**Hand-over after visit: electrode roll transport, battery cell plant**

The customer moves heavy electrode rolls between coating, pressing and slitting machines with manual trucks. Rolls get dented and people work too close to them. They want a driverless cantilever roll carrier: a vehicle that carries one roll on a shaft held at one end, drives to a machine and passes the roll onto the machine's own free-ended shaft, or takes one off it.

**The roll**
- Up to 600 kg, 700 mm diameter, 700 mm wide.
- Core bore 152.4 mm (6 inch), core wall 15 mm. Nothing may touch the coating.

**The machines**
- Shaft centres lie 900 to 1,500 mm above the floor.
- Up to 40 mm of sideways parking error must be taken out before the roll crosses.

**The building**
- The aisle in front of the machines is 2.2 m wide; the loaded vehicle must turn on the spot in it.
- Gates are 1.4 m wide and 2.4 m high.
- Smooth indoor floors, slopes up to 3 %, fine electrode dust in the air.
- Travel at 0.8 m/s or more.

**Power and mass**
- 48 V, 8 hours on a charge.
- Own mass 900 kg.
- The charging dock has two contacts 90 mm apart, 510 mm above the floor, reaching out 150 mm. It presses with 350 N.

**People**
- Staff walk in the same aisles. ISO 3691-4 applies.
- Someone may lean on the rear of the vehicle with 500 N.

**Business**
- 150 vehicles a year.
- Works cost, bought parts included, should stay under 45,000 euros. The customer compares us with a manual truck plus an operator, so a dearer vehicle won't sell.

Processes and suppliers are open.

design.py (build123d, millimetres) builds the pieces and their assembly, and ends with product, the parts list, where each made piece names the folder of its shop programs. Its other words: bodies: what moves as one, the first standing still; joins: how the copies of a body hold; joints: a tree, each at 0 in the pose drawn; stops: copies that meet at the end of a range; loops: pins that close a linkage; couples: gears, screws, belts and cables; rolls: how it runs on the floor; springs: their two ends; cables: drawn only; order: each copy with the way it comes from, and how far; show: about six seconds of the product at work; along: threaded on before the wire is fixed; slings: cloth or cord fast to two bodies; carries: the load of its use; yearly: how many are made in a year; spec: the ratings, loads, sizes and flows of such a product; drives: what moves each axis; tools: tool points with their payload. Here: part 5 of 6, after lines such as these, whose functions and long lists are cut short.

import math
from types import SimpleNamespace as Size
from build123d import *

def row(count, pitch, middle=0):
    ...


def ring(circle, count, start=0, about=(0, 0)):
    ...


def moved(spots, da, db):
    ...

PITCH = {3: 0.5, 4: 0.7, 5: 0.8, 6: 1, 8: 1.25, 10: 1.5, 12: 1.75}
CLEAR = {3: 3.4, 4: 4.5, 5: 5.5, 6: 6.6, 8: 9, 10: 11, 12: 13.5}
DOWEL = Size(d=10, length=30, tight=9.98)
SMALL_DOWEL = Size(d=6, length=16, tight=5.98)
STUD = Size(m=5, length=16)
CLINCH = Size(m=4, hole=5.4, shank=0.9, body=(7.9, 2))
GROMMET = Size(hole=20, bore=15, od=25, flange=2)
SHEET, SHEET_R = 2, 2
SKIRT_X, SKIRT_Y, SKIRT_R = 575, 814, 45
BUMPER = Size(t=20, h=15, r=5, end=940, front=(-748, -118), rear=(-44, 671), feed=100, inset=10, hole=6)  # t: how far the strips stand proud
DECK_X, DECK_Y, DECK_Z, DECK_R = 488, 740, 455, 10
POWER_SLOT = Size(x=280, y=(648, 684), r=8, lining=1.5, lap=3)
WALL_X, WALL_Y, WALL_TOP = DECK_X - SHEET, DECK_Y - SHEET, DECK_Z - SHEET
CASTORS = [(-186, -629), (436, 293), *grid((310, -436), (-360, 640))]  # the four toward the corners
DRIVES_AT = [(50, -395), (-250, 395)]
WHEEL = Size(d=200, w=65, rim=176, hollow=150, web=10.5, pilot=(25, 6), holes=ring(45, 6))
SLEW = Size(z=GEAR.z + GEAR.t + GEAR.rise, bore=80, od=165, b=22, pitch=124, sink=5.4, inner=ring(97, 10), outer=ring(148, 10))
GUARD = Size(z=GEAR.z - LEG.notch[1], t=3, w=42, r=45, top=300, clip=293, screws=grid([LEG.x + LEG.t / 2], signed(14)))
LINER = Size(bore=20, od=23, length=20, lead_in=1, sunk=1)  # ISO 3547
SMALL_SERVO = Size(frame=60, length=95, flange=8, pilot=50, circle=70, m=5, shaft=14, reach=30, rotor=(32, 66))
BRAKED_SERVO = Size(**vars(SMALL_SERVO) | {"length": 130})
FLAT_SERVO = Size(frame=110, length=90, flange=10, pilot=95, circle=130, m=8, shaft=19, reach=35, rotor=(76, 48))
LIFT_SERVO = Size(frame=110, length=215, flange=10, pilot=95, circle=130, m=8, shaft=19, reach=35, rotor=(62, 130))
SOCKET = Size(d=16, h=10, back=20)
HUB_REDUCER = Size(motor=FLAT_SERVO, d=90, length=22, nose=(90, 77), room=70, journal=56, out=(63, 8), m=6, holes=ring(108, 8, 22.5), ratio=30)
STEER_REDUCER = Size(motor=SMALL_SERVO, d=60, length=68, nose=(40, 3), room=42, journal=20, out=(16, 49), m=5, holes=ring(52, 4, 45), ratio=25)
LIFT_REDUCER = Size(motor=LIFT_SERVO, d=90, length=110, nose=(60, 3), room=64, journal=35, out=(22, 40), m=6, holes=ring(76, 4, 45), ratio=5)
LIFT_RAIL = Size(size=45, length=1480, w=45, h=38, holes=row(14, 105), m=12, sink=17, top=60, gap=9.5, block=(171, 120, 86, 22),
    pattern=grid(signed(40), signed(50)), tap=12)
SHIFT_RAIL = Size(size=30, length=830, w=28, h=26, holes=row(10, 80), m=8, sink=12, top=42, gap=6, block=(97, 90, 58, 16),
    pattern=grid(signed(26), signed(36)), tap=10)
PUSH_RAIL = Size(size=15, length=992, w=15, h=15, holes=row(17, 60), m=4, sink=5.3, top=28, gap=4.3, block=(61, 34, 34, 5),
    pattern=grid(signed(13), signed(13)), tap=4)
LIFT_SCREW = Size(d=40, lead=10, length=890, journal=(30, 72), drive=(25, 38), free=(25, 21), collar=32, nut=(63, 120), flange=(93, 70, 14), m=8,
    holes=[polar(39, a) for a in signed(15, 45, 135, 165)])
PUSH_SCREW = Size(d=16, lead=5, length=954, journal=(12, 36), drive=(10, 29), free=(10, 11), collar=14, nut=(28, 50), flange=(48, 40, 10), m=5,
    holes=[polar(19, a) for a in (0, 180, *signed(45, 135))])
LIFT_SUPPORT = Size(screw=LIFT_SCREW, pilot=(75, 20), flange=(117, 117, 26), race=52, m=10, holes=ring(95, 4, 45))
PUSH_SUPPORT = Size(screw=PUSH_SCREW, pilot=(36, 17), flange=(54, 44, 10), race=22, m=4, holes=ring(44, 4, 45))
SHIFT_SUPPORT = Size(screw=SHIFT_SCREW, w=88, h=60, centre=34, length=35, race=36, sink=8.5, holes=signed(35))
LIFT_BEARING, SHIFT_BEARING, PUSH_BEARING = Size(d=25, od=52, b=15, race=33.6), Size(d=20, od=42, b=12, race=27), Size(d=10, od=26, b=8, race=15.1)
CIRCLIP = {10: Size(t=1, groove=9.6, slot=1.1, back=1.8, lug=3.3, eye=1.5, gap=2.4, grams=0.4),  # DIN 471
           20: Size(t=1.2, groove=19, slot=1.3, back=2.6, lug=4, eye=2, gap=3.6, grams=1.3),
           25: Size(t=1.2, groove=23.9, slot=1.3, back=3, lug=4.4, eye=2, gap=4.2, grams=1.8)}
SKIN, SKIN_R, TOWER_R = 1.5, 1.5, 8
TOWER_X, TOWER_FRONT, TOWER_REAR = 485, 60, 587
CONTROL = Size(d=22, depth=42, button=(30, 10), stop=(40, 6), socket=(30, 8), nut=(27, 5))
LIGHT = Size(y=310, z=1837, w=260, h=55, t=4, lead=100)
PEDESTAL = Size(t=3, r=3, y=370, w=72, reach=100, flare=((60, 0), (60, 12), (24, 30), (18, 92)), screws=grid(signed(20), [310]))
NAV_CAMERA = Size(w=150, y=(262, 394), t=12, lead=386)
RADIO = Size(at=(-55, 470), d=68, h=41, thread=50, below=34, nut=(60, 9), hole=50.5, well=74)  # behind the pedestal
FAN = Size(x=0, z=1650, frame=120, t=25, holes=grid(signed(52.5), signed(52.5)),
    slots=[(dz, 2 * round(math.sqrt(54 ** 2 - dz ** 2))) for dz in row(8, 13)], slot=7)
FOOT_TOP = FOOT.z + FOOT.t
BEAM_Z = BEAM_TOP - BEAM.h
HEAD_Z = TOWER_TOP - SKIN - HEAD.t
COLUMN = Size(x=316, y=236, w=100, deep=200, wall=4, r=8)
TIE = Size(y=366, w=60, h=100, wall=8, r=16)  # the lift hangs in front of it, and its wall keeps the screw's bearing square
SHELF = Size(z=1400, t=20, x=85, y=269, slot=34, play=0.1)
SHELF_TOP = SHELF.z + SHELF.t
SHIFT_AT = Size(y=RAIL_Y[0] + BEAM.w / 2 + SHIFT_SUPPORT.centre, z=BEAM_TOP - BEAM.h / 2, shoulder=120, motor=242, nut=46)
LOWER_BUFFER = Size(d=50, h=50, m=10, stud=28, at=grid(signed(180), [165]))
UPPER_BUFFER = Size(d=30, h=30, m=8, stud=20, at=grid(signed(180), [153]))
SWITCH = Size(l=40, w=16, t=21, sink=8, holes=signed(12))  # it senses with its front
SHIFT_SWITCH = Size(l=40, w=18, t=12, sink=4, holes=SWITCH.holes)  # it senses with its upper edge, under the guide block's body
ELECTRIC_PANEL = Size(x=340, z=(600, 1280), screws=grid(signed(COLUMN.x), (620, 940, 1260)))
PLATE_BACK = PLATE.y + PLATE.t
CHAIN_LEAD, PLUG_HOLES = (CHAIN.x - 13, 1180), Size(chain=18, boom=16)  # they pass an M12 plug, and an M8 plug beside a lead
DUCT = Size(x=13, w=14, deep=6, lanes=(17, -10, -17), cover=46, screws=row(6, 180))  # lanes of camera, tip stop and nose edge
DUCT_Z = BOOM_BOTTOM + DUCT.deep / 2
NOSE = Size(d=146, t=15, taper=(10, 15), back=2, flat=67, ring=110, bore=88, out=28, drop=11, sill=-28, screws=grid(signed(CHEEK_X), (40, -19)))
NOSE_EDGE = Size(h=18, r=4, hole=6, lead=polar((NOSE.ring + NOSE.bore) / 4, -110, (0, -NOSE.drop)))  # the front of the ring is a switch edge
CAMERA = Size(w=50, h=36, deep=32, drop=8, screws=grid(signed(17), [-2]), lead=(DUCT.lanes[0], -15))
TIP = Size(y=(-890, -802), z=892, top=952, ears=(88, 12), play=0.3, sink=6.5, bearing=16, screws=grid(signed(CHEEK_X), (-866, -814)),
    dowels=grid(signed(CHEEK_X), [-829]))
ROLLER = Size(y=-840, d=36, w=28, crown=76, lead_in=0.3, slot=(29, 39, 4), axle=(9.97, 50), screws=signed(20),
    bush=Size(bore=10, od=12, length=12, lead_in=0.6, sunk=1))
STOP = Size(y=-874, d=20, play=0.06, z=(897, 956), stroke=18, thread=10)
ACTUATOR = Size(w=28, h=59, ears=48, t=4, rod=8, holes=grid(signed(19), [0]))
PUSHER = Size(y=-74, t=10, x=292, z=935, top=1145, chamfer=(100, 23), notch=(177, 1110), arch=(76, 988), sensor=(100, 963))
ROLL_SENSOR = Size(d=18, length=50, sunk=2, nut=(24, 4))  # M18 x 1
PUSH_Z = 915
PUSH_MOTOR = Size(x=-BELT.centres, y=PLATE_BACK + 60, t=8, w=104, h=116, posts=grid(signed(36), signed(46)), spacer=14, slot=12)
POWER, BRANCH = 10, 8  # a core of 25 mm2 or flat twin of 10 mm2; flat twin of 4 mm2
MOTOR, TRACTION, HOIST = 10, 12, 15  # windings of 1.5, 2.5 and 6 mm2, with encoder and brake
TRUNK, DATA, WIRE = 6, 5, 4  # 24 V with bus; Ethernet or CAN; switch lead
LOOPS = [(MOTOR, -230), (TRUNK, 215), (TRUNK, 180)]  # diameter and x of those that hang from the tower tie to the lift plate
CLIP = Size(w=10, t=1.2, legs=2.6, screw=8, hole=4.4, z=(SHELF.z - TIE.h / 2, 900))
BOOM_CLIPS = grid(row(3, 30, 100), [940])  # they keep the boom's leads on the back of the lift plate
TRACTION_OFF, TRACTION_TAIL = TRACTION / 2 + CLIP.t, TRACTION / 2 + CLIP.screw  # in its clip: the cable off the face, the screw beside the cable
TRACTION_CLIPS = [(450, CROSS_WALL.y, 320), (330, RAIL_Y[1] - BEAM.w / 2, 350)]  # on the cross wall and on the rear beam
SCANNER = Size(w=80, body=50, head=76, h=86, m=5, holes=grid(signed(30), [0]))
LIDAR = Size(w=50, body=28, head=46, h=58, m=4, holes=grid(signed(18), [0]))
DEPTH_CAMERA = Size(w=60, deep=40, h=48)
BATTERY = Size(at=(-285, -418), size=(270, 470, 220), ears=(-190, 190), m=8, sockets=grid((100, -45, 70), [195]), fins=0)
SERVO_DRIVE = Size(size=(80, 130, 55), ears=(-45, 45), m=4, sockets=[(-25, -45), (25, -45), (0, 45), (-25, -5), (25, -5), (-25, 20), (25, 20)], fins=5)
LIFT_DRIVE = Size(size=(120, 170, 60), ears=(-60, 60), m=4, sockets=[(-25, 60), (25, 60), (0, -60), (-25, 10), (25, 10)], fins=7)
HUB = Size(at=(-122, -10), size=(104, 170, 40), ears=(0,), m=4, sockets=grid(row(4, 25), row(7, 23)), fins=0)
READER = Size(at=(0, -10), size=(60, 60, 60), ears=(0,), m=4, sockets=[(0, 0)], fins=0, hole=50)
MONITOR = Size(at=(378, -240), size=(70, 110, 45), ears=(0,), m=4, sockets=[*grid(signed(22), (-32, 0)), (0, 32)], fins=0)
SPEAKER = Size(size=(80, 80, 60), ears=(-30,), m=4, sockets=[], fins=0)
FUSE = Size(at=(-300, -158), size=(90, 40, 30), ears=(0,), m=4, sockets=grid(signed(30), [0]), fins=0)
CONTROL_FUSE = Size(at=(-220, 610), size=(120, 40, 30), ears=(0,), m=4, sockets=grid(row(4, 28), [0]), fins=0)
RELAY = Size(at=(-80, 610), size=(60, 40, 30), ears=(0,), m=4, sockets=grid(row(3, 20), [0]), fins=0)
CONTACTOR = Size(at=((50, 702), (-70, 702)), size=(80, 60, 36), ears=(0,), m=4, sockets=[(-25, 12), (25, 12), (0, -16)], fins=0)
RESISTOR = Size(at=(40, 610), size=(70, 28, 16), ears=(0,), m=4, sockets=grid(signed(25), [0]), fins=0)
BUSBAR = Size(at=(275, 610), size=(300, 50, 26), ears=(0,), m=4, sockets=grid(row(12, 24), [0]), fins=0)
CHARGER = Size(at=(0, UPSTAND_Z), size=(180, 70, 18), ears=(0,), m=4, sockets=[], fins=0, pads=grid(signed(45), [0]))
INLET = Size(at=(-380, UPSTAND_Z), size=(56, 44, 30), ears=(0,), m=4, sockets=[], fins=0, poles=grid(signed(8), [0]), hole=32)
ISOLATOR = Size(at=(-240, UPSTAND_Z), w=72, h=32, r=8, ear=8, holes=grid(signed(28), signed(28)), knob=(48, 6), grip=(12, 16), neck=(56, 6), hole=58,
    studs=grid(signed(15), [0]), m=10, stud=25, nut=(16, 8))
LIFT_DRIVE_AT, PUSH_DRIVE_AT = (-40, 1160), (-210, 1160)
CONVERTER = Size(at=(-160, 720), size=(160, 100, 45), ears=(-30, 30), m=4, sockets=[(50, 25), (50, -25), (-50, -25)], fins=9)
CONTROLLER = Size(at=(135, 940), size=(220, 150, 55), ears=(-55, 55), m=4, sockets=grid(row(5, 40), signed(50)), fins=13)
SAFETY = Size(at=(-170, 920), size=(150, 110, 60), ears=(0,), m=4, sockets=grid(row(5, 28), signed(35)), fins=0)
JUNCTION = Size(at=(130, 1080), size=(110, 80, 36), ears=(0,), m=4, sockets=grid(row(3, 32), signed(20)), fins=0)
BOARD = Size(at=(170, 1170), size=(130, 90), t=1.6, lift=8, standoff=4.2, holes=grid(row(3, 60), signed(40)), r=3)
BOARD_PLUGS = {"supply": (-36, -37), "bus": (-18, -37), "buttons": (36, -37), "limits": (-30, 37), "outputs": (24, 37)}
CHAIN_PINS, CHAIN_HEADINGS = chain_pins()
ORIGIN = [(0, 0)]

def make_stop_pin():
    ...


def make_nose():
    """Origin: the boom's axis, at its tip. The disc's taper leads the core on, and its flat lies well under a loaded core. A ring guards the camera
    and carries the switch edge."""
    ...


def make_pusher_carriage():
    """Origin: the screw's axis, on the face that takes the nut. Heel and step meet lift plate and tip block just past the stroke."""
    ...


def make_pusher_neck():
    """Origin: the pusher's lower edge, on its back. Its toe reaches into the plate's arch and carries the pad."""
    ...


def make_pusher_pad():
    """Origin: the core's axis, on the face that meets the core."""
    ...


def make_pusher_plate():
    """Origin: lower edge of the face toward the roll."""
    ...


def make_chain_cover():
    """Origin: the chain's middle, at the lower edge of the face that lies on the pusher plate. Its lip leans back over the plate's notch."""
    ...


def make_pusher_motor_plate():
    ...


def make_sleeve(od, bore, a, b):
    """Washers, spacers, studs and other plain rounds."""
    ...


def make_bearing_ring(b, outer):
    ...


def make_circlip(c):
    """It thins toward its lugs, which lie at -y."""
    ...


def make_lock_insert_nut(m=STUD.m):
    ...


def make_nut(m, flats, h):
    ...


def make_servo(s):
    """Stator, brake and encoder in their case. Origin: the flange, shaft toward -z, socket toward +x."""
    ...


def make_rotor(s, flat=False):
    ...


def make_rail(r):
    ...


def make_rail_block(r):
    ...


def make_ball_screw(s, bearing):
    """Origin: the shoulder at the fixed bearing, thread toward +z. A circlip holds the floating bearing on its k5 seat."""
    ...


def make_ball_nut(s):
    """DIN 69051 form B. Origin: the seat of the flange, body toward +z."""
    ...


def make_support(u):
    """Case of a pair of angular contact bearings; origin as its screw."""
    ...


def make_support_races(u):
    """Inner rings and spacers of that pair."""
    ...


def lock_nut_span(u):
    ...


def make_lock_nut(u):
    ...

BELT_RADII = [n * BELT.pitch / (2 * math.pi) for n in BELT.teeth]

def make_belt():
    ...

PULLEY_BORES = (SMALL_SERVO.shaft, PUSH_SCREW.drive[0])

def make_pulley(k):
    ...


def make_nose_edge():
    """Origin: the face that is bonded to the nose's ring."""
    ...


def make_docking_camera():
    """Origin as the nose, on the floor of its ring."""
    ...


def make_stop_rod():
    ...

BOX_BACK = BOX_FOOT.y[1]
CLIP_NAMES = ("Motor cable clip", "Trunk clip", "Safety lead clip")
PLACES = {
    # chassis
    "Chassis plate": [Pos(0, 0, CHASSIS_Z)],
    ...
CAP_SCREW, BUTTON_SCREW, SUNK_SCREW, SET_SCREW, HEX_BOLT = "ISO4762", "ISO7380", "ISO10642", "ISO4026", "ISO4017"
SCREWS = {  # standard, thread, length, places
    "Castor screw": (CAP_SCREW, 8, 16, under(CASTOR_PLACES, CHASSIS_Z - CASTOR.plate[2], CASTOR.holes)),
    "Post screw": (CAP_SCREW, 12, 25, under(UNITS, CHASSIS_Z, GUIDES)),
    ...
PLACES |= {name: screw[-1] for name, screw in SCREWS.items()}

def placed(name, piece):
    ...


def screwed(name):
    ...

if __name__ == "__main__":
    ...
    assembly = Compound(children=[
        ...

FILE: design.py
        *placed("Stop actuator rod", make_stop_rod()),  # Stop actuator rod
        *placed("Stop pin", make_stop_pin()),  # Stop pin
        *placed("Nose", make_nose()),  # Nose
        *placed("Nose edge", make_nose_edge()),  # Nose edge
        *placed("Docking camera", make_docking_camera()),  # Docking camera
        *placed("Pusher rail", make_rail(PUSH_RAIL)),  # Pusher rail
        *placed("Pusher block", make_rail_block(PUSH_RAIL)),  # Pusher block
        *placed("Pusher ball screw", make_ball_screw(PUSH_SCREW, PUSH_BEARING)),  # Pusher ball screw
        *placed("Pusher ball nut", make_ball_nut(PUSH_SCREW)),  # Pusher ball nut
        *placed("Pusher support", make_support(PUSH_SUPPORT)),  # Pusher support
        *placed("Pusher support races", make_support_races(PUSH_SUPPORT)),  # Pusher support races
        *placed("Pusher lock nut", make_lock_nut(PUSH_SUPPORT)),  # Pusher lock nut
        *placed("Pusher bearing inner ring", make_bearing_ring(PUSH_BEARING, False)),  # Pusher bearing inner ring
        *placed("Pusher bearing outer ring", make_bearing_ring(PUSH_BEARING, True)),  # Pusher bearing outer ring
        *placed("Pusher circlip", make_circlip(CIRCLIP[PUSH_BEARING.d])),  # Pusher circlip
        *placed("Pusher carriage", make_pusher_carriage()),  # Pusher carriage
        *placed("Pusher neck", make_pusher_neck()),  # Pusher neck
        *placed("Pusher plate", make_pusher_plate()),  # Pusher plate
        *placed("Pusher pad", make_pusher_pad()),  # Pusher pad
        *placed("Chain cover", make_chain_cover()),  # Chain cover
        *placed("Moving end nut", make_lock_insert_nut(4)),  # Moving end nut
        *placed("Roll sensor", make_sleeve(ROLL_SENSOR.d, 0, 0, ROLL_SENSOR.length)),  # Roll sensor
        *placed("Sensor nut", make_nut(ROLL_SENSOR.d, *ROLL_SENSOR.nut)),  # Sensor nut
        *placed("Pusher motor plate", make_pusher_motor_plate()),  # Pusher motor plate
        *placed("Motor spacer", make_sleeve(PUSH_MOTOR.spacer, CLEAR[6], 0, PUSH_MOTOR.y - PUSH_MOTOR.t - PLATE_BACK)),  # Motor spacer
        *placed("Pusher motor", make_servo(BRAKED_SERVO)),  # Pusher motor
        *placed("Pusher rotor", make_rotor(BRAKED_SERVO, flat=True)),  # Pusher rotor
        *placed("Motor pulley", make_pulley(0)),  # Motor pulley
        *placed("Screw pulley", make_pulley(1)),  # Screw pulley
        *placed("Toothed belt", make_belt()),  # Toothed belt
        *screwed("Castor screw"),  # Castor screw
        *screwed("Post screw"),  # Post screw
        *screwed("Spring cap screw"),  # Spring cap screw
        *screwed("Leg screw"),  # Leg screw
        *screwed("Guard screw"),  # Guard screw
        *screwed("Guard clip screw"),  # Guard clip screw
        *screwed("Traction clip screw"),  # Traction clip screw
        *screwed("Inner ring screw"),  # Inner ring screw
        *screwed("Outer ring screw"),  # Outer ring screw
        *screwed("Hub reducer screw"),  # Hub reducer screw
        *screwed("Traction motor screw"),  # Traction motor screw
        *screwed("Wheel screw"),  # Wheel screw
        *screwed("Steering reducer screw"),  # Steering reducer screw
        *screwed("Steering motor screw"),  # Steering motor screw
        *screwed("Pinion set screw"),  # Pinion set screw
        *screwed("Battery screw"),  # Battery screw
        *screwed("Floor unit screw"),  # Floor unit screw
        *screwed("Sensor bracket screw"),  # Sensor bracket screw
        *screwed("Base scanner screw"),  # Base scanner screw
        *screwed("Flank scanner screw"),  # Flank scanner screw
        *screwed("Depth camera screw"),  # Depth camera screw
        *screwed("Speaker screw"),  # Speaker screw
        *screwed("Box unit screw"),  # Box unit screw
        *screwed("Charging contact screw"),  # Charging contact screw
        *screwed("Isolator screw"),  # Isolator screw
        *screwed("Power box screw"),  # Power box screw
        *screwed("Lid screw"),  # Lid screw
        *screwed("Deck screw"),  # Deck screw
        *screwed("Skirt screw"),  # Skirt screw
        *screwed("Deck panel screw"),  # Deck panel screw
        *screwed("Beam screw"),  # Beam screw
        *screwed("Shift rail screw"),  # Shift rail screw
        *screwed("Shift support screw"),  # Shift support screw
        *screwed("Shift plate screw"),  # Shift plate screw
        *screwed("Shift motor screw"),  # Shift motor screw
        *screwed("Shift nut screw"),  # Shift nut screw
        *screwed("Shift switch screw"),  # Shift switch screw
        *screwed("Foot screw"),  # Foot screw
        *screwed("Shift bracket screw"),  # Shift bracket screw
        *screwed("Lift rail screw"),  # Lift rail screw
        *screwed("Lift support screw"),  # Lift support screw
        *screwed("Housing screw"),  # Housing screw
        *screwed("Lantern screw"),  # Lantern screw
        *screwed("Lift reducer screw"),  # Lift reducer screw
        *screwed("Lift motor screw"),  # Lift motor screw
        *screwed("Lift switch screw"),  # Lift switch screw
        *screwed("Electrical panel screw"),  # Electrical panel screw
        *screwed("Panel unit screw"),  # Panel unit screw
        *screwed("Board screw"),  # Board screw
        *screwed("Tower panel screw"),  # Tower panel screw
        *screwed("Roof screw"),  # Roof screw
        *screwed("Rear cover bolt"),  # Rear cover bolt
        *screwed("Hatch screw"),  # Hatch screw
        *screwed("Navigation camera screw"),  # Navigation camera screw
        *screwed("Sill screw"),  # Sill screw
        *screwed("Arm screw"),  # Arm screw
        *screwed("Curtain bracket screw"),  # Curtain bracket screw
        *screwed("Curtain scanner screw"),  # Curtain scanner screw
        *screwed("Fan screw"),  # Fan screw
        *screwed("Lift plate screw"),  # Lift plate screw
        *screwed("Lift nut screw"),  # Lift nut screw
        *screwed("Nut bracket screw"),  # Nut bracket screw
        *screwed("Bellows bar screw"),  # Bellows bar screw
        *screwed("Junction box screw"),  # Junction box screw
        *screwed("Clip screw"),  # Clip screw
        *screwed("Boom clip screw"),  # Boom clip screw
        *screwed("Chain box screw"),  # Chain box screw
        *screwed("Fixed end screw"),  # Fixed end screw
        *screwed("Moving end screw"),  # Moving end screw
        *screwed("Boom screw"),  # Boom screw
        *screwed("Duct screw"),  # Duct screw
        *screwed("Strip screw"),  # Strip screw
        *screwed("Tip block screw"),  # Tip block screw
        *screwed("Axle set screw"),  # Axle set screw
        *screwed("Actuator screw"),  # Actuator screw
        *screwed("Nose screw"),  # Nose screw
        *screwed("Docking camera screw"),  # Docking camera screw
        *screwed("Pusher rail screw"),  # Pusher rail screw
        *screwed("Pusher block screw"),  # Pusher block screw
        *screwed("Rear block screw"),  # Rear block screw
        *screwed("Pusher nut screw"),  # Pusher nut screw
        *screwed("Pusher support screw"),  # Pusher support screw
        *screwed("Neck screw"),  # Neck screw
        *screwed("Motor plate screw"),  # Motor plate screw
        *screwed("Pusher motor screw"),  # Pusher motor screw
        *screwed("Motor pulley screw"),  # Motor pulley screw
        *screwed("Screw pulley screw"),  # Screw pulley screw
    ])


# Cables

ENDS = ("front", "rear")
LINKS = [f"link {k}" for k in range(1, len(CHAIN_HEADINGS) + 1)]
go = dict
BEND = 3.2  # radius in diameters
FLOOR_LANE, JUMPER_LANE, LOW_LANE, HIGH_LANE = 234, 252, 290, 414
BOX_LANE, SLOT_LANE, PANEL_LANE, WINDOW_LANE, SIDE_LANE = 722, sum(POWER_SLOT.y) / 2, 548, 480, 390
HUB_SIDE, WALL_SIDE = 80, -112  # behind the drives, and between them and the cross wall
BOWS = (385, 405)  # the free bows of the traction cables


def end_on(name, k, point, body="chassis"):
    return body, (PLACES[name][k] * Pos(*point)).position


def socket(name, case, number, k=0, body="chassis"):
    return end_on(name, k, (*case.sockets[number], case.size[2] + SOCKET.h), body)


def motor_socket(name, servo, k, body):
    return end_on(name, k, (servo.frame / 2 + SOCKET.h, 0, servo.length - SOCKET.back), body)


def lead(d, start, end, *moves):
    """A cable by its corners. A move sets coordinates or the body ("on"); letters take those coordinates from the far end."""
    corners = [(start[0], Vector(start[1]))]
    for move in moves:
        body, point = corners[-1]
        move = {axis: tuple(end[1])["xyz".index(axis)] for axis in move} if isinstance(move, str) else move
        corners.append((move.get("on", body), Vector(*[move.get(axis, v) for axis, v in zip("xyz", point)])))
    corners.append((end[0], Vector(end[1])))
    ways = [(b - a).normalized() for (_, a), (_, b) in zip(corners, corners[1:])]
    through = [(*corners[0], ways[0])]
    for (body, corner), before, after in zip(corners[1:], ways, ways[1:]):
        reach = BEND * d * math.tan(math.radians(before.get_angle(after)) / 2)
        through += [(body, corner - before * reach, before), (body, corner + after * reach, after)][:2 if reach > 0.1 else 1]
    through.append((*corners[-1], ways[-1]))
    return {"d": d, "finish": "black rubber", "through": [[body, [round(v, 1) for v in point], [round(v, 3) for v in way]] for body, point, way in through]}


base_drive = lambda k, number: socket("Base servo drive", SERVO_DRIVE, number, k)
hub = lambda number: socket("Signal hub", HUB, number)
battery = lambda number: socket("Battery", BATTERY, number)
fuse = lambda number: socket("Main fuse", FUSE, number)
control_fuse = lambda number: socket("Control fuse", CONTROL_FUSE, number)
relay = lambda number: socket("Precharge relay", RELAY, number)
resistor = lambda number: socket("Precharge resistor", RESISTOR, number)
contactor = lambda k, number: socket("Contactor", CONTACTOR, number, k)
busbar = lambda number: socket("Distribution block", BUSBAR, number)
isolator = lambda k: end_on("Isolator", 0, (*ISOLATOR.studs[k], -ISOLATOR.stud))
isolator_lug = lambda k: end_on("Isolator", 0, (ISOLATOR.studs[k][0], -ISOLATOR.nut[0] / 2, BOX_LANE + 2 - BOX_BACK))
inlet = lambda k: end_on("Charging socket", 0, INLET.poles[k])
monitor = lambda number: socket("Motion monitor", MONITOR, number)
charger = lambda k: end_on("Charging contacts", 0, CHARGER.pads[k])
lift_drive = lambda number: socket("Lift servo drive", LIFT_DRIVE, number, body="tower")
push_drive = lambda number: socket("Pusher servo drive", SERVO_DRIVE, number, body="tower")
converter = lambda number: socket("Converter", CONVERTER, number, body="tower")
controller = lambda number: socket("Vehicle controller", CONTROLLER, number, body="tower")
safety = lambda number: socket("Safety controller", SAFETY, number, body="tower")
junction = lambda number: socket("Junction box", JUNCTION, number, body="carriage")
board = lambda plug, dx=0: end_on("IO board", 0, (BOARD_PLUGS[plug][0] + dx, BOARD_PLUGS[plug][1], BOARD.t), "tower")
control = lambda name, k: end_on(name, k, (0, 0, -CONTROL.depth), "tower")
IN_BOX, LOW_IN_BOX, AT_PANEL, UP = go(y=BOX_LANE), go(y=BOX_LANE - 14), go(y=PANEL_LANE), go(z=FLOOR_LANE)
OFF_BATTERY = [go(z=HIGH_LANE), go(y=FUSE.at[1])]


def out_of_box(x, z=LOW_LANE):
    """From a socket of the power box, down through the slot in the deck."""
    return [IN_BOX, go(z=DECK_Z + 95), go(x=x, y=SLOT_LANE, z=DECK_Z + 30), go(z=z)]


def into_tower():
    """Under the rear beam and up through the foot in a slack bow, to the lane behind the panel."""
    return [go(y=WINDOW_LANE + 70), go(y=WINDOW_LANE, z=BEAM_Z, on="tower"), go(z=FOOT_TOP + 30), go(y=PANEL_LANE, z=FOOT_TOP + 110)]


def hanging(d, x):
    """Over the tie, down through its clip, round in a free loop and up through the clip on the lift plate."""
    off = d / 2 + CLIP.t
    return [go(z=SHELF_TOP + 40), go(x=x), go(y=TIE.y - off), go(z=SHELF.z - 150), go(z=CLIP.z[1] - 165, on="carriage"), go(y=PLATE_BACK + off)]


def supply_cables():
    to_box = lambda x: [go(z=LOW_LANE), go(y=HUB_SIDE), go(x=x), go(y=SLOT_LANE)]
    above = lambda by: go(z=BUSBAR.at[1] + by)
    branches = zip((BRANCH, BRANCH, BRANCH, POWER, POWER), (1, 1, 0, 0, 0), (10, -10, 40, 60, 80), (16, 0, 0, 0, 16))  # cable, socket, lane, rise
    return [
        lead(POWER, battery(1), fuse(0), *OFF_BATTERY),
        lead(POWER, fuse(1), isolator(1), *to_box(-90), "x", "z"),
        lead(POWER, battery(2), busbar(2), *OFF_BATTERY, *to_box(-70), go(z=DECK_Z + 30), go(x=BUSBAR.at[0] + BUSBAR.sockets[2][0], y=BOX_LANE, z=DECK_Z + 95), "z"),
        lead(POWER, isolator_lug(0), contactor(0, 0), above(-50), "xz"), lead(POWER, contactor(0, 1), busbar(4), IN_BOX, "x", "z"),
        lead(POWER, isolator_lug(0), control_fuse(2), above(-70), "xz"), lead(TRUNK, busbar(3), control_fuse(0), LOW_IN_BOX, above(-42), "x", "z"),
        lead(WIRE, control_fuse(3), relay(0), LOW_IN_BOX, "x"), lead(WIRE, relay(2), resistor(0), LOW_IN_BOX, "x"),
        lead(WIRE, resistor(1), busbar(0), LOW_IN_BOX, "x"),
        lead(POWER, charger(0), contactor(1, 0), go(y=BOX_LANE - 22), above(-30),
            go(x=CONTACTOR.at[1][0] + CONTACTOR.sockets[0][0], y=BOX_LANE, z=BUSBAR.at[1] + 30), "z"),
        lead(POWER, contactor(1, 1), contactor(0, 0), IN_BOX, "x"),
        lead(POWER, inlet(1), isolator(0), go(y=SLOT_LANE + 8), "x"),
        lead(POWER, inlet(0), busbar(1), go(y=BOX_LANE - 24), above(-30), go(x=RESISTOR.at[0]),
            go(x=BUSBAR.at[0] + BUSBAR.sockets[1][0], y=BOX_LANE, z=BUSBAR.at[1])),
        lead(POWER, charger(1), busbar(1), go(y=BOX_LANE - 28), go(x=BUSBAR.at[0] + BUSBAR.sockets[1][0], y=BOX_LANE), "z"),
        *[lead(d, busbar(5 + k), base_drive(k, number), *out_of_box(x, LOW_LANE + rise), "y", "x") for k, (d, number, x, rise) in enumerate(branches)],
        lead(POWER, busbar(10), lift_drive(1), *out_of_box(200, JUMPER_LANE), *into_tower(), "z", "x"),
        lead(BRANCH, busbar(11), push_drive(1), *out_of_box(222, JUMPER_LANE), *into_tower(), go(z=PUSH_DRIVE_AT[1] + 125), "x", "z"),
        lead(TRUNK, control_fuse(1), converter(0), *out_of_box(170, JUMPER_LANE), *into_tower(), "z", "x"),
        lead(TRUNK, converter(1), controller(1), AT_PANEL, "x", "z"), lead(TRUNK, converter(2), safety(1), AT_PANEL, "xz"),
        lead(DATA, controller(6), board("supply"), AT_PANEL, "xz"),
    ]


def motor_cables():
    cables = []
    for k, (end, side, (x, y), (clip_x, face, _)) in enumerate(zip(ENDS, (1, -1), DRIVES_AT, TRACTION_CLIPS)):
        # Along the guard and up the steering axis to its clip. The free bow from there to the fixed clip, over 700 long, takes the twist of steering.
        to_clip = [go(z=GUARD.z + GUARD.t + TRACTION_OFF), go(x=x)]
        bow = [go(z=BOWS[k], on=f"{end} suspension"), go(x=clip_x, on="chassis"), go(y=face - TRACTION_OFF)]
        to_drive = ([go(z=JUMPER_LANE + 4), "x", "y"], [go(z=JUMPER_LANE + 18), go(y=HUB_SIDE + 40), "xy"])[k]
        cables += [
            lead(TRACTION, motor_socket("Traction motor", FLAT_SERVO, k, f"{end} steering"), base_drive((4, 3)[k], 2), *to_clip, *bow, *to_drive),
            lead(MOTOR, motor_socket("Steering motor", SMALL_SERVO, k, f"{end} suspension"), base_drive((1, 0)[k], 2), go(x=x - side * 75),
                go(z=(345, LOW_LANE + 15)[k]), go(y=100 - 200 * (1 - k), on="chassis"), "xy"),
        ]
    return cables + [
        lead(MOTOR, motor_socket("Shift motor", BRAKED_SERVO, 0, "chassis"), base_drive(2, 2), go(y=SHIFT_AT.y + 80), go(z=LOW_LANE), go(y=100), "xy"),
        lead(HOIST, lift_drive(2), motor_socket("Lift motor", LIFT_SERVO, 0, "tower"), go(y=PANEL_LANE + 12), go(z=SHELF.z),
            go(x=0, y=WINDOW_LANE, z=SHELF.z + 120), "z"),
        lead(MOTOR, push_drive(2), motor_socket("Pusher motor", BRAKED_SERVO, 0, "carriage"), go(y=PANEL_LANE + 22), go(x=-110, z=ELECTRIC_PANEL.z[1]),
            *hanging(*LOOPS[0]), go(z=PUSH_Z + 90), "xy"),
        lead(TRUNK, controller(8), junction(4), AT_PANEL, go(x=260, z=BOARD.at[1] - 60), *hanging(*LOOPS[1]), go(z=PUSH_Z + 20),
            go(y=PLATE_BACK + 78, z=PUSH_Z + 100), "z", "x"),
        lead(TRUNK, safety(8), junction(2), go(y=PANEL_LANE - 10), *hanging(*LOOPS[2]), go(z=PUSH_Z + 20), go(y=PLATE_BACK + 90, z=PUSH_Z + 100), "z", "x"),
    ]

def base_signal_cables():
    forward = lambda x: [UP, go(y=WALL_SIDE), go(x=x)]  # round the front drive unit
    backward = lambda x: [UP, go(y=HUB_SIDE + 16), go(x=x)]
    coils = [(contactor(0, 2), 4, 100), (contactor(1, 2), 5, -140), (relay(1), 12, -120)]
    encoders = [(0, [go(y=WALL_SIDE + 8)]), (1, [go(y=WALL_SIDE + 16)]), (3, []), (4, [])]  # the drive, and the way round the others
    cables = [
        lead(DATA, hub(3), base_drive(1, 4), go(z=JUMPER_LANE), "xy"), lead(DATA, hub(23), base_drive(2, 3), go(z=JUMPER_LANE + 16), "xy"),
        *[lead(DATA, base_drive(k, 4), base_drive(k + 1, 3), go(z=JUMPER_LANE), "x") for k in (0, 2, 3)],
        lead(DATA, battery(0), hub(1), *OFF_BATTERY, go(z=JUMPER_LANE + 16), go(y=WALL_SIDE + 10), "xy"),
        lead(DATA, hub(17), socket("Code reader", READER, 0), go(z=JUMPER_LANE), "x"),
        *[lead(DATA, base_drive(k, 5), monitor((0, 2, 1, 3)[j]), go(z=JUMPER_LANE + (26, 16)[j // 2]), *way, "x", "y") for j, (k, way) in enumerate(encoders)],
        lead(DATA, hub(16), monitor(4), go(z=JUMPER_LANE + 26), go(y=WALL_SIDE + 24), "x", "y"),
        *[lead(WIRE, end_on("Brake release socket", 0, (0, 0, -CONTROL.depth)), base_drive(k, 6), go(y=SLOT_LANE), go(x=x), go(z=LOW_LANE + 30), "y", "x")
            for k, x in ((3, 246), (4, 262))],
        lead(WIRE, hub(22), end_on("Speaker", 0, (0, -SPEAKER.size[1] / 2, SPEAKER.size[2] / 2)), *forward(200), "y", "x"),
        *[lead(WIRE, hub(13 + 7 * k), end_on("Shift switch", k, (0, -SHIFT_SWITCH.w / 2, SHIFT_SWITCH.t / 2)), go(z=LOW_LANE + 70), "xy") for k in (0, 1)],
        *[lead(WIRE, coil, hub(number), go(y=BOX_LANE + 8), go(x=x), go(z=DECK_Z + 70), go(y=SLOT_LANE, z=DECK_Z + 30), go(z=LOW_LANE + 30),
            go(x=-20 - 10 * ((k + 1) % 3)), "y", "x") for k, (coil, number, x) in enumerate(coils)],
        lead(TRUNK, hub(18), controller(3), go(z=JUMPER_LANE + 28), go(x=110), go(y=WINDOW_LANE - 70), go(y=WINDOW_LANE, z=BEAM_Z, on="tower"),
            *into_tower()[2:], go(z=CONTROLLER.at[1] - 120), "xz"),
        lead(TRUNK, hub(19), safety(7), go(z=JUMPER_LANE + 16), go(x=135), go(y=WINDOW_LANE - 70), go(y=WINDOW_LANE, z=BEAM_Z, on="tower"), *into_tower()[2:],
            go(z=SAFETY.at[1] - 120), "xz"),
    ]
    b, short, long = BUMPER, (BUMPER.front[1] - BUMPER.front[0]) / 2, (BUMPER.rear[1] - BUMPER.rear[0]) / 2
    front_lanes, rear_lanes = [forward(x) for x in (220, 210, 230, 240)], [backward(x) for x in (184, 176, 192, 200)]
    for k, (side, numbers, lanes) in enumerate(((1, (14, 21, 7, 0, 15), front_lanes), (-1, (27, 26, 25, 24, 6), rear_lanes))):
        strip = lambda name, y: end_on(name, k, (0, y, -b.h / 2))
        inside = side * (SKIRT_X - 20)
        cables += [
            lead(DATA, hub(numbers[0]), end_on("Base scanner", k, (0, 0, 8)), *lanes[0], "y", "x"),
            *[lead(DATA, hub(numbers[1 + j]), end_on("Depth camera", 2 * k + j, (0, 0, DEPTH_CAMERA.h + 6)), *lanes[1 + j], "y", "x") for j in (0, 1)],
            lead(DATA, hub(numbers[4]), end_on("Flank scanner", k, (0, 0, 8)), UP, go(y=-side * 96), go(x=side * 385), go(y=-side * 165), "xy"),
            lead(WIRE, hub(numbers[3]), strip("End bumper", b.feed), *lanes[3], go(y=-side * (WALL_Y + 16)), "x", "z"),
            lead(WIRE, strip("End bumper", b.end / 2 - b.inset), strip("Short bumper", b.inset - short), go(y=-side * (SKIRT_Y - 20)),
                go(x=inside, y=side * (b.front[0] + b.inset))),
            lead(WIRE, strip("Short bumper", short - b.inset), strip("Long bumper", b.inset - long), go(x=inside), "y"),
        ]
    return cables


def tower_signal_cables():
    cables = [
        lead(DATA, controller(0), lift_drive(4), AT_PANEL, "xz"), lead(DATA, lift_drive(3), push_drive(4), AT_PANEL, "xz"),
        lead(DATA, push_drive(3), safety(0), AT_PANEL, "xz"),
        lead(DATA, controller(2), safety(6), AT_PANEL, "xz"), lead(DATA, controller(4), board("bus"), AT_PANEL, "xz"),
        lead(DATA, control("Service port", 0), controller(9), go(x=SIDE_LANE - 14), go(y=PANEL_LANE + 18), "z", "x"),
        lead(DATA, end_on("Navigation camera", 0, (0, NAV_CAMERA.lead, -6), "tower"), controller(5), go(z=HEAD_Z - 40), go(x=75, y=PANEL_LANE - 18),
            go(z=CONTROLLER.at[1] + 20), "xz"),
        lead(DATA, end_on("Radio", 0, (0, 0, -RADIO.below), "tower"), controller(7), go(z=HEAD_Z - 70), go(x=90, y=PANEL_LANE - 18),
            go(z=CONTROLLER.at[1] + 20), "xz"),
        lead(WIRE, end_on("Travel switch", 0, (0, SWITCH.w / 2, SWITCH.t / 2), "tower"), safety(9), go(x=COLUMN.x - 90), go(z=ELECTRIC_PANEL.z[0] - 40),
            go(y=WINDOW_LANE + 15), go(y=PANEL_LANE - 18, z=ELECTRIC_PANEL.z[0] + 20), "xz"),
        lead(WIRE, end_on("Fan", 0, (45, -FAN.frame / 2, FAN.t / 2), "tower"), board("outputs", 10), go(z=SHELF.z), "xz"),
        *[lead(WIRE, control("Push button", k), board("buttons", dx), go(x=SIDE_LANE + dx), AT_PANEL, "x", "z") for k, dx in enumerate(row(4, 5))],
        *[lead(WIRE, end_on("Lift switch", k, (0, SWITCH.w / 2, SWITCH.t / 2), "tower"), board("limits", dx), go(x=COLUMN.x - 80), go(y=WINDOW_LANE + 15),
            go(y=PANEL_LANE - 18, z=z), "xz") for k, dx, z in ((0, -5, 600), (1, 5, 1880))],
    ]
    for k, side in enumerate((1, -1)):
        cables += [
            lead(WIRE, control("Stop button", k), safety((4, 2)[k]), go(x=side * (SIDE_LANE - 40)), go(y=PANEL_LANE + 26), go(z=SAFETY.at[1] + 100), "xz"),
            lead(DATA, end_on("Curtain scanner", k, (0, 0, 8), "tower"), safety((5, 3)[k]), go(x=side * SIDE_LANE),
                go(y=PANEL_LANE + 12), go(z=SAFETY.at[1] - 100), "x", "z"),
            lead(WIRE, ("tower", (side * TOWER_X, LIGHT.y + LIGHT.lead, LIGHT.z)), board("outputs", (0, -10)[k]), go(x=side * (SIDE_LANE + 10)),
                go(y=PANEL_LANE - 40), go(z=SHELF.z - 80), "x", "z"),
        ]
    return cables


def carriage_cables():
    def to_duct(k):
        """From the junction box down the back of the lift plate, through its clip, and forward through the plate."""
        x, z = BOOM_CLIPS[k]
        return [go(y=PLATE_BACK + 64), go(z=z + 80), go(x=x, y=PLATE_BACK + DATA / 2 + CLIP.t, z=z + 35), go(z=z - 25), go(y=PLATE_BACK + 18 + 7 * k, z=z - 55),
            go(z=DUCT_Z), go(x=DUCT.lanes[k])]

    edge = end_on("Nose", 0, (NOSE_EDGE.lead[0], -NOSE.t - NOSE.out, NOSE_EDGE.lead[1]), "carriage")
    roll_sensor = end_on("Roll sensor", 0, (0, 0, ROLL_SENSOR.length), "pusher")
    through_chain = [go(y=y, z=z, on=body) for (y, z), body in zip(CHAIN_PINS, [*LINKS, "pusher"])]
    return [
        lead(DATA, junction(1), end_on("Docking camera", 0, (CAMERA.lead[0], 6, CAMERA.lead[1]), "carriage"), *to_duct(0), go(y=STOP.y - 3), "z"),
        lead(DATA, junction(3), end_on("Stop actuator", 0, (DUCT.lanes[1], ACTUATOR.w / 2, DUCT_Z - TIP.z), "carriage"), *to_duct(1)),
        lead(DATA, junction(5), edge, *to_duct(2), go(y=STOP.y + 8), go(x=edge[1].X, y=STOP.y - 10, z=edge[1].Z)),
        lead(WIRE, junction(0), roll_sensor, go(y=PLATE_BACK + 68), go(x=CHAIN_LEAD[0], z=CHAIN_LEAD[1]), go(y=CHAIN_PINS[0][0]), *through_chain,
            go(z=PUSHER.top - 10), go(x=PUSHER.sensor[0], y=0), "z"),
    ]


# The product

WHITE, DARK, BLACK, GREY = "#f4f4f2 paint", "#2e2e30 paint", "#121212 paint", "#8c8c8e paint"
S355, DC01, ALLOY, ALUMINIUM = "structural steel S355", "steel DC01", "alloy steel 42CrMo4", "aluminium 6061-T6"
MADE = {
    (S355, DARK): ("Chassis plate", "Side wall", "End wall", "Cross wall", "Castor rib", "Beam post", "Skirt bracket", "Tower foot", "Column", "Rail pad",
        "Tower tie", "Bearing shelf", "Head plate", "Lifting boss", "Arm post", "Tower gusset", "Front gusset", "Cover rib", "Lift plate", "Nut bracket back",
        "Nut bracket shelf", "Nut bracket web", "Pusher neck", "Pusher pad", "Pusher plate", "Deck rib"),
    (S355, GREY): ("Lid rib",),
    (S355, "blackened steel"): ("Rail beam", "Wheel leg", "Drive plate", "Shift nut bracket"),
    (DC01, WHITE): ("Side skirt", "End skirt", "End ledge", "Corner band", "Deck side panel", "Deck end panel", "Right tower panel", "Left tower panel",
        "Rear cover", "Roof", "Corner strip", "Sill"),
    (DC01, DARK): ("Deck cover", "Right trim", "Left trim", "Upper bellows bar", "Lower bellows bar", "Roof hatch", "Pedestal", "Chain cover", "Chain box"),
    (DC01, BLACK): ("Box foot", "Power box", "Power box lid", "Sensor bracket", "Scanner bracket", "Curtain bracket", "Cable guard", "Vent guard",
        "Duct cover"),
    (DC01, GREY): ("Drive bay lid", "Bay cover"),
    ("galvanised steel DX51D", "zinc steel"): ("Electrical panel",),
    (S355, BLACK): ("Boom cheek", "Boom floor"),
    (ALLOY, "blackened steel"): ("Steering gear", "Steering pinion"),
    ("steel C45", "blackened steel"): ("Guide post", "Guide bush", "Spring cap", "Stop pin", "Tip roller"),
    ("spring steel", "spring steel"): ("Suspension spring",),
    (ALUMINIUM, "aluminium"): ("Shift motor plate", "Shift bearing block", "Lift lantern", "Foot bearing housing", "Pusher motor plate"),
    (ALUMINIUM, "blackened aluminium"): ("Tip block",),
    ("aluminium 7075-T6", "blackened aluminium"): ("Ball strip",),
    (ALUMINIUM, BLACK): ("Scanner arm",),
    ("aluminium 7075-T6", BLACK): ("Pusher carriage",),
    (ALUMINIUM, DARK): ("Nose",),
    ("PC-ABS", "black plastic"): ("Button cup", "Stop cup"),
    ("foam", "#1a1a1a plastic"): ("Vent filter",),
    ("FR4", "green plastic"): ("IO board",),
}


def folder(name):
    return {"Lid rib": "Deck rib"}.get(name, name).lower().replace(" ", "_")


def tapped(m, a, b, spots=ORIGIN, axis="z", pitch=None, male=False):
    k = "xyz".index(axis)
    return [{"male": male, "d": m, "pitch": pitch or PITCH[m], "from": [*s[:k], a, *s[k:]], "to": [*s[:k], b, *s[k:]]} for s in spots]


def bought(what, material, grams, finish=None, threads=()):
    return {"bought": what, "material": material, "grams": grams, "finish": finish or material, **({"threads": list(threads)} if threads else {})}


def servo_pieces(name, what, grams):
    return {f"{name} motor": bought(what, "aluminium", 0.75 * grams, BLACK), f"{name} rotor": bought(what, "steel", 0.25 * grams)}


def reducer_pieces(name, g, what, grams):
    case = tapped(g.m, 0, 14, g.holes) + tapped(g.motor.m, g.length, g.length - 18, ring(g.motor.circle, 4, 45))
    flange = -g.nose[1] - g.out[1]
    return {f"{name} reducer": bought(what, "steel", 0.6 * grams, GREY, case), f"{name} reducer input": bought(what, "steel", 0.06 * grams),
            f"{name} reducer output": bought(what, "steel", 0.34 * grams, None, tapped(8, flange, flange + 16, WHEEL.holes) if g is HUB_REDUCER else ())}


def slide_pieces(name, u, number, b, rail, grams):
    """Ball screw with its bearings, and the rails beside it."""
    s, clip, (screw, nut, case, bearing, rails, blocks) = u.screw, CIRCLIP[b.d], grams
    fine = {"pitch": 1 if s.journal[0] < 25 else 1.5}
    what = f"ball screw {s.d} x {s.lead} with flange nut{' and safety nut' * (s is LIFT_SCREW)}, ends machined"
    floating = f"deep groove ball bearing {number}-2RS, {b.d} x {b.od} x {b.b}, sealed"
    support = f"fixed-end support unit for a {s.journal[0]} mm journal, paired angular contact bearings, with lock nut"
    return {f"{name} ball screw": bought(what, "bearing steel", screw, "steel", tapped(s.journal[0], *lock_nut_span(u), male=True, **fine)),
            f"{name} ball nut": bought(what, "bearing steel", nut, "steel"),
            f"{name} support": bought(support, "steel", 0.8 * case, "blackened steel"),
            f"{name} support races": bought(support, "bearing steel", 0.13 * case, "steel"),
            f"{name} lock nut": bought(f"precision lock nut M{s.journal[0]} x {fine['pitch']}", "steel", 0.05 * case, "blackened steel",
                tapped(s.journal[0], *lock_nut_span(u), **fine)),
            f"{name} bearing inner ring": bought(floating, "bearing steel", 0.3 * bearing, "steel"),
            f"{name} bearing outer ring": bought(floating, "bearing steel", 0.7 * bearing, "steel"),
            f"{name} circlip": bought(f"shaft circlip DIN 471 {b.d} x {clip.t}, groove {clip.groove} x {clip.slot}", "spring steel", clip.grams,
                "blackened steel"),
            f"{name} rail": bought(f"profile rail size {rail.size}, {rail.length} long", "bearing steel", rails, "steel"),
            f"{name} block": bought(f"ball carriage block for profile rail size {rail.size}, with wipers", "bearing steel", blocks, "steel",
                tapped(rail.tap, rail.top, rail.top - rail.block[3], rail.pattern))}


def panel_thread(male):
    return tapped(CONTROL.d, 0, -CONTROL.depth / 2 if male else CONTROL.nut[1], pitch=1, male=male)


CASTOR_NAME = "twin-wheel swivel castor 100 mm, two cast polyurethane treads 40 wide on steel centres, 800 kg"
SLEW_NAME = "crossed roller bearing 80 x 165 x 22, bolted, sealed"
WHEEL_NAME = "drive wheel 200 x 65, polyurethane 93 A on a steel centre, 800 kg"
CHAIN_NAME = "energy chain 42 x 86, pitch 60, reverse bending, with end brackets"
STOP_NAME = "emergency stop button 22 mm, twist release, 2 NC contacts, 24 V 3 A"
ACTUATOR_NAME = "linear actuator 24 V 10 W, 150 N, stroke 18, self-locking, with end sensors and moulded lead"
SMALL_NAME = "servo motor 48 V 400 W, 1.27 N m, 3000 rpm, absolute encoder"
SCANNER_PIECE = bought("safety laser scanner 24 V 4 W, 270 deg, 3 m protective field, PL d, Ethernet", "aluminium", 670, BLACK,
    tapped(SCANNER.m, 0, -10, SCANNER.holes))
DRIVE_PIECE = bought("servo drive 48 V, 20 A rated, 60 A peak, CANopen, safe torque off, encoder output, brake output with release input", "aluminium",
    650, BLACK)
SWITCH_PIECE = bought("inductive proximity switch 24 V, PNP, flush, range 6 mm", "PBT", 25, "#d8a800 plastic")
SMALL_WASHER = bought("plain washer 6.4 x 22 x 3, black", "steel", 8, BLACK)
LARGE_WASHER = bought("plain washer 6.4 x 36 x 3, black", "steel", 23, BLACK)
CLINCHED = {"Box clinch nut": "Power box", "Panel clinch nut": "Electrical panel", "Chain clinch nut": "Chain box"}
PANEL_NUT = bought("panel nut M22 x 1", "PA6", 2, "black plastic", panel_thread(False))
PIECES = {name: {"folder": folder(name), "material": material, "finish": finish} for (material, finish), names in MADE.items() for name in names}
# Small screws meet plastic cases and cover screws come out often, so both have a locking patch; the frame's and drives' screws take liquid lock.
PIECES |= {name: {"bought": f"{standard} M{m}x{length} with {'nylon patch' if m <= 4 or standard == BUTTON_SCREW else 'thread lock'}",
    "finish": "blackened steel"}
           for name, (standard, m, length, _) in SCREWS.items()}
PIECES |= {
    "Castor plate": bought(CASTOR_NAME, "steel", 1050, "zinc steel"), "Castor fork": bought(CASTOR_NAME, "steel", 1600, DARK),
    "Castor wheel": bought(CASTOR_NAME, "polyurethane", 1550, "#3a3a3a plastic"),
    **{name: {"bought": f"ISO2338 {DOWEL.d}x{DOWEL.length}"} for name in ("Steering stop", "Steering dowel", "Beam dowel", "Boom dowel")},
    "Tip dowel": {"bought": f"ISO2338 {SMALL_DOWEL.d}x{SMALL_DOWEL.length}"},
    "Roller axle": bought("hardened and ground steel pin 10 f7 x 50", "steel", 30),
    **{name: bought(f"wrapped composite bush {b.bore} x {b.od} x {b.length}", "mild steel strip with sintered bronze and PTFE lining", grams, "tin-plated steel")
        for name, b, grams in (("Guide liner", LINER, 15.2), ("Roller bush", ROLLER.bush, 3.11))},
    "Slewing outer ring": bought(SLEW_NAME, "bearing steel", 1450, "steel", tapped(5, SLEW.b, 0, SLEW.outer)),
    "Slewing inner ring": bought(SLEW_NAME, "bearing steel", 1150, "steel"),
    **reducer_pieces("Steering", STEER_REDUCER, "planetary reducer 60, 25:1, 40 N m, clamp hub, keyed shaft", 1100),
    **servo_pieces("Steering", SMALL_NAME + " with safe sine and cosine, PL d", 1400),
    **reducer_pieces("Hub", HUB_REDUCER, "planetary wheel hub reducer 90, 30:1, 120 N m, clamp hub, taper roller bearings", 4200),
    **servo_pieces("Traction", "flat servo motor 48 V 750 W, 2.4 N m, 3000 rpm, encoder with safe sine and cosine, PL d, spring brake 2.5 N m", 3800),
    "Drive wheel": bought(WHEEL_NAME, "steel", 4800, DARK), "Drive tyre": bought(WHEEL_NAME, "polyurethane", 550, "#3a3a3a plastic"),
    "Battery": bought("lithium iron phosphate battery 48 V 100 Ah, with protection, thermistors and CAN", "steel", 46000, "#24406a paint"),
    "Base servo drive": DRIVE_PIECE, "Pusher servo drive": DRIVE_PIECE,
    "Lift servo drive": bought("servo drive 48 V, 45 A rated, 120 A peak, CANopen, safe torque off, brake output", "aluminium", 1400, BLACK),
    "Signal hub": bought("field hub 24 V: Ethernet switch, CAN junction and safe inputs and outputs", "aluminium", 650, GREY),
    "Code reader": bought("floor code reader 24 V 5 W, Ethernet", "aluminium", 250, BLACK),
    "Motion monitor": bought("safe speed and position monitor 24 V 3 W, four encoder inputs, PL d", "PC", 350, "#d8a800 plastic"),
    **dict.fromkeys(("Base scanner", "Flank scanner"), SCANNER_PIECE),
    "Curtain scanner": bought("obstacle lidar 24 V 4 W, 270 deg, switching outputs", "PC", 160, "black plastic", tapped(LIDAR.m, 0, -10, LIDAR.holes)),
    "Depth camera": bought("stereo depth camera 24 V 4 W, Ethernet", "aluminium", 150, BLACK, tapped(4, 0, 10, LIDAR.holes)),
    "Speaker": bought("voice sounder 24 V 10 W", "ABS", 300, "black plastic"),
    "Main fuse": bought("fuse 150 A 80 V in its covered holder", "PA6", 150, "black plastic"),
    "Control fuse": bought("covered holder with two fuses 80 V, 15 A and 2 A, and a minus terminal", "PA6", 140, "black plastic"),
    "Precharge relay": bought("DC relay 80 V 5 A, coil 24 V 1 W, with mounting ears", "PA6", 70, "black plastic"),
    "Contactor": bought("DC contactor 48 V 200 A, coil 24 V 4 W, mirror contact", "PA6", 350, "black plastic"),
    "Precharge resistor": bought("wirewound resistor 100 ohm 50 W, aluminium case", "aluminium", 60),
    "Distribution block": bought("two-pole distribution block 48 V 200 A with branch fuses, covered", "PA6", 600, "grey plastic"),
    "Charging contacts": bought("charging contact plate 48 V 60 A, dead until docked", "PA6", 450, "black plastic"),
    "Charging socket": bought("manual charging socket 48 V 50 A, two poles, touch-proof, flanged", "PC", 90, "black plastic"),
    "Isolator": bought("battery isolator switch 48 V 200 A, flanged, two M10 studs", "PA6", 300, "black plastic"),
    "Brake release socket": bought("socket 22 mm with cap, 24 V 4 A, for a battery pendant with a hold-to-run button", "PC", 30, "black plastic",
        panel_thread(True)),
    **{name: bought("bumper switch strip 24 V, hollow rubber 20 x 15, self-adhesive", "rubber", grams, "black rubber")
        for name, grams in (("End bumper", 220), ("Short bumper", 150), ("Long bumper", 170))},
    "Nose edge": bought("ring switch edge 24 V, hollow rubber 11 x 18 on a circle of 99, two channels, self-adhesive", "rubber", 45, "#2e2e30 plastic"),
    # The studs' flush heads are painted over with their panels.
    **{name: {"bought": f"STUD M{STUD.m}x{STUD.length}", "finish": finish}
        for name, finish in (("Band stud", WHITE), ("Trim stud", DARK), ("Strip stud", WHITE), ("Vent stud", WHITE))},
    **{name: {"bought": f"ISO10511 M{STUD.m}"} for name in ("Band nut", "Trim nut", "Vent nut")},
    "Moving end nut": {"bought": "ISO10511 M4"},
    **{name: {"bought": f"CLINCH M{CLINCH.m}", "finish": "blackened steel"} for name in CLINCHED},
    **{name: {**bought(f"rubber grommet for a {GROMMET.hole} mm hole, {GROMMET.hole} x {GROMMET.bore}, {t} mm panel", "rubber", grams, "black rubber"),
        "flexible": True} for name, t, grams in (("Grommet", SHEET, 1.99), ("Panel grommet", SKIN, 1.9))},
    "Slot grommet": bought("edge grommet strip for 2 mm sheet, cut to length", "rubber", 25, "black rubber"),
    **{name: {**bought(f"nylon P-clip {d} mm, {CLIP.w} wide, M4, black", "PA6", 0.085 * d, "black plastic"), "flexible": True}
        for name, d in (*zip(CLIP_NAMES, (d for d, _ in LOOPS)), ("Boom lead clip", DATA), ("Guard clip", TRACTION), ("Traction clip", TRACTION))},
    **dict.fromkeys(("Skirt washer", "Roof washer", "Rear cover washer"), SMALL_WASHER), **dict.fromkeys(("Deck washer", "Tower washer"), LARGE_WASHER),
    **slide_pieces("Shift", SHIFT_SUPPORT, 6004, SHIFT_BEARING, SHIFT_RAIL, (900, 400, 1300, 69, 3700, 1100)),
    **servo_pieces("Shift", SMALL_NAME + ", spring brake 2 N m", 1900),
    "Shift coupling": bought("jaw coupling 40, clamp hubs 17 and 14, 12 N m", "aluminium", 150),
    "Shift switch": bought("flat inductive proximity switch 24 V, PNP, flush, sensing with its edge, range 4 mm", "PBT", 16, "#d8a800 plastic"),
    **slide_pieces("Lift", LIFT_SUPPORT, 6205, LIFT_BEARING, LIFT_RAIL, (9300, 2000, 2300, 128, 15400, 3400)),
    **reducer_pieces("Lift", LIFT_REDUCER, "planetary reducer 90, 5:1, 110 N m, keyed clamp hub, keyed shaft", 3600),
    **servo_pieces("Lift", "servo motor 48 V 1500 W, 4.77 N m, 3000 rpm, absolute encoder, spring brake 8 N m, keyed shaft", 8200),
    "Lift coupling": bought("fail-safe jaw coupling 55, keyed steel clamp hubs 25 and 22, 60 N m", "steel", 950), "Lift switch": SWITCH_PIECE,
    "Travel switch": bought("safe inductive proximity switch 24 V, two outputs, PL d, flush, range 6 mm", "PBT", 30, "#d8a800 plastic"),
    "Lift key": bought("parallel key DIN 6885 A 8 x 7 x 28", "steel", 11.5),
    **{name: bought(f"rubber buffer mount {b.d} x {b.h} M{b.m}, stud {b.stud} mm and tapped hole", "rubber", grams, "black rubber",
        tapped(b.m, 0, -b.stud, male=True))
       for name, b, grams in (("Lower buffer", LOWER_BUFFER, 197), ("Upper buffer", UPPER_BUFFER, 52))},
    "Converter": bought("DC converter 48 V to 24 V, 15 A, fused", "aluminium", 900),
    "Vehicle controller": bought("vehicle controller 24 V 25 W, Ethernet and CAN", "aluminium", 1900, BLACK),
    "Safety controller": bought("safety controller 24 V 5 W, two channels, PL d", "PC", 600, "#d8a800 plastic"),
    "Board standoff": {"bought": f"STANDOFF M3x{BOARD.lift + SHEET}"},
    "Navigation camera": bought("navigation camera 24 V 5 W, Ethernet", "aluminium", 400, DARK, tapped(4, 0, 8, PEDESTAL.screws)),
    "Radio": bought("WLAN client with antenna, 24 V 2 W, Ethernet, panel mount M50 x 1.5", "PC", 85, "black plastic",
        tapped(RADIO.thread, 0, -RADIO.below / 2, pitch=1.5, male=True)),
    "Radio nut": bought("panel nut M50 x 1.5", "PA6", 12, "black plastic", tapped(RADIO.thread, 0, RADIO.nut[1], pitch=1.5)),
    "Push button": bought("lit push button 22 mm, 24 V", "PC", 35, "#2a2a2a plastic", panel_thread(True)),
    "Stop button": bought(STOP_NAME, "PC", 40, "black plastic", panel_thread(True)), "Stop button head": bought(STOP_NAME, "PC", 25, "#e02418 plastic"),
    "Service port": bought("Ethernet service socket with flap, 22 mm", "PC", 40, "#2a2a2a plastic", panel_thread(True)),
    **dict.fromkeys(("Button nut", "Stop button nut", "Port nut", "Release socket nut"), PANEL_NUT),
    "Light bar": bought("LED status light bar 24 V 4 W, smoked, self-adhesive", "PC", 75, "#303032 plastic"),
    "Fan": bought("fan 120 x 25, 24 V 3 W", "PBT", 160, "black plastic", tapped(4, 0, FAN.t, FAN.holes)),
    "Upper bellows": bought("pleated way cover, 806 wide, coated fabric, 20 stiffened pleats 26 deep, closed 53", "fabric", 750, "#2a2a2a plastic"),
    "Lower bellows": bought("pleated way cover, 806 wide, coated fabric, 18 stiffened pleats 26 deep, closed 48", "fabric", 750, "#2a2a2a plastic"),
    "Junction box": bought("sensor and actuator junction box 24 V with Ethernet switch and separate actuator supply", "PC", 250, "grey plastic"),
    **{name: bought(CHAIN_NAME, "PA6-GF30", 65, "black plastic") for name in ("Chain fixed end", "Chain link", "Chain moving end")},
    "Ball unit": bought("ball transfer unit, ball 11, press-in body 16, 50 kg", "steel", 18, "blackened steel"),
    "Stop actuator": bought(ACTUATOR_NAME, "aluminium", 130, BLACK),
    "Stop actuator rod": bought(ACTUATOR_NAME, "steel", 20, None, tapped(6, STOP.z[0] - TIP.z, STOP.z[0] - TIP.z + STOP.thread, male=True)),
    "Docking camera": bought("docking camera 24 V 3 W, Ethernet, moulded lead", "aluminium", 110, DARK, tapped(4, 0, -10, CAMERA.screws, "y")),
    **slide_pieces("Pusher", PUSH_SUPPORT, 6000, PUSH_BEARING, PUSH_RAIL, (1540, 220, 220, 19, 1430, 180)),
    **servo_pieces("Pusher", SMALL_NAME + ", spring brake 2 N m, shaft with a flat", 1900),
    "Roll sensor": bought("photoelectric sensor M18 x 1, 24 V", "brass", 55, BLACK, tapped(ROLL_SENSOR.d, 0, ROLL_SENSOR.length, pitch=1, male=True)),
    "Sensor nut": bought("thin panel nut M18x1, hexagon 24, 4 thick, brass", "brass", 9, "nickel", tapped(ROLL_SENSOR.d, 0, ROLL_SENSOR.nut[1], pitch=1)),
    "Motor spacer": bought("spacer sleeve 14 x 6.6 x 52", "steel", 48, "zinc steel"),
    "Motor pulley": bought("timing pulley HTD 5M, 22 teeth, for 15 mm, bore 14", "aluminium", 35, None,
        tapped(5, PULLEY_BORES[0] / 2, BELT_RADII[0] - 3, axis="x")),
    "Screw pulley": bought("timing pulley HTD 5M, 44 teeth, for 15 mm, bore 10", "aluminium", 180, None,
        tapped(5, PULLEY_BORES[1] / 2, BELT_RADII[1] - 3, axis="x")),
    "Toothed belt": bought("timing belt HTD 450-5M-15", "rubber", 25, "black rubber"),
}
PIECES["Stop pin"]["threads"] = tapped(6, 0, STOP.thread + 2)
PIECES["Pusher plate"]["threads"] = tapped(ROLL_SENSOR.d, 0, PUSHER.t, moved([PUSHER.sensor], 0, -PUSHER.z), "y", 1)

ALL, HALVES, QUARTERS = (0, 1), [(0, 2), (1, 2)], [(k, 4) for k in range(4)]
EACH_CASTOR = [(k, len(CASTORS)) for k in range(len(CASTORS))]


def copies(*names, share=ALL):
    """The copies of these pieces; share (k, n) takes the k-th of n equal lots of each."""
    k, lots = share
    return [f"{name}-{i + 1}" for name in names for n in [len(PLACES[name]) // lots] for i in range(k * n, (k + 1) * n)]


def joined(how, many, few):
    """Each copy of the first piece with the copy of the second that it lies on."""
    lots = len(PLACES[few])
    return [[a, b, how] for k, b in enumerate(copies(few)) for a in copies(many, share=(k, lots))]


BODIES = {"chassis": []}
for end, half in zip(ENDS, HALVES):
    BODIES |= {
        f"{end} suspension": copies("Drive plate", "Guide bush", "Guide liner", "Steering stop", "Slewing outer ring", "Outer ring screw", "Steering reducer",
            "Steering reducer screw", "Steering motor", "Steering motor screw", share=half),
        f"{end} steering": copies("Steering gear", "Steering dowel", "Slewing inner ring", "Inner ring screw", "Wheel leg", "Leg screw", "Hub reducer",
            "Hub reducer screw", "Traction motor", "Traction motor screw", "Cable guard", "Guard screw", "Guard clip", "Guard clip screw", share=half),
        f"{end} pinion": copies("Steering pinion", "Pinion set screw", "Steering reducer output", share=half),
        f"{end} steering rotor": copies("Steering rotor", "Steering reducer input", share=half),
        f"{end} wheel": copies("Drive wheel", "Drive tyre", "Wheel screw", "Hub reducer output", share=half),
        f"{end} traction rotor": copies("Traction rotor", "Hub reducer input", share=half),
    }
for k, one in enumerate(EACH_CASTOR, 1):
    BODIES |= {f"castor {k}": copies("Castor fork", share=one), f"castor wheel {k}": copies("Castor wheel", share=one)}
BODIES |= {
    "shift screw": copies("Shift ball screw", "Shift support races", "Shift lock nut", "Shift bearing inner ring", "Shift circlip", "Shift coupling",
        "Shift rotor"),
    "lift screw": copies("Lift ball screw", "Lift support races", "Lift lock nut", "Lift bearing inner ring", "Lift circlip", "Lift key", "Lift coupling",
        "Lift reducer output"),
    "lift rotor": copies("Lift rotor", "Lift reducer input"),
    "pusher screw": copies("Pusher ball screw", "Pusher support races", "Pusher lock nut", "Pusher bearing inner ring", "Pusher circlip", "Screw pulley",
        "Screw pulley screw"),
    "pusher rotor": copies("Pusher rotor", "Motor pulley", "Motor pulley screw"),
    "tip stop": copies("Stop pin", "Stop actuator rod"),
    "tip roller": copies("Tip roller", "Roller bush"),
    "pusher": copies("Pusher block", "Pusher block screw", "Rear block screw", "Pusher ball nut", "Pusher nut screw", "Pusher carriage", "Pusher neck",
        "Neck screw", "Pusher pad", "Pusher plate", "Roll sensor", "Sensor nut", "Chain cover", "Chain moving end", "Moving end screw", "Moving end nut"),
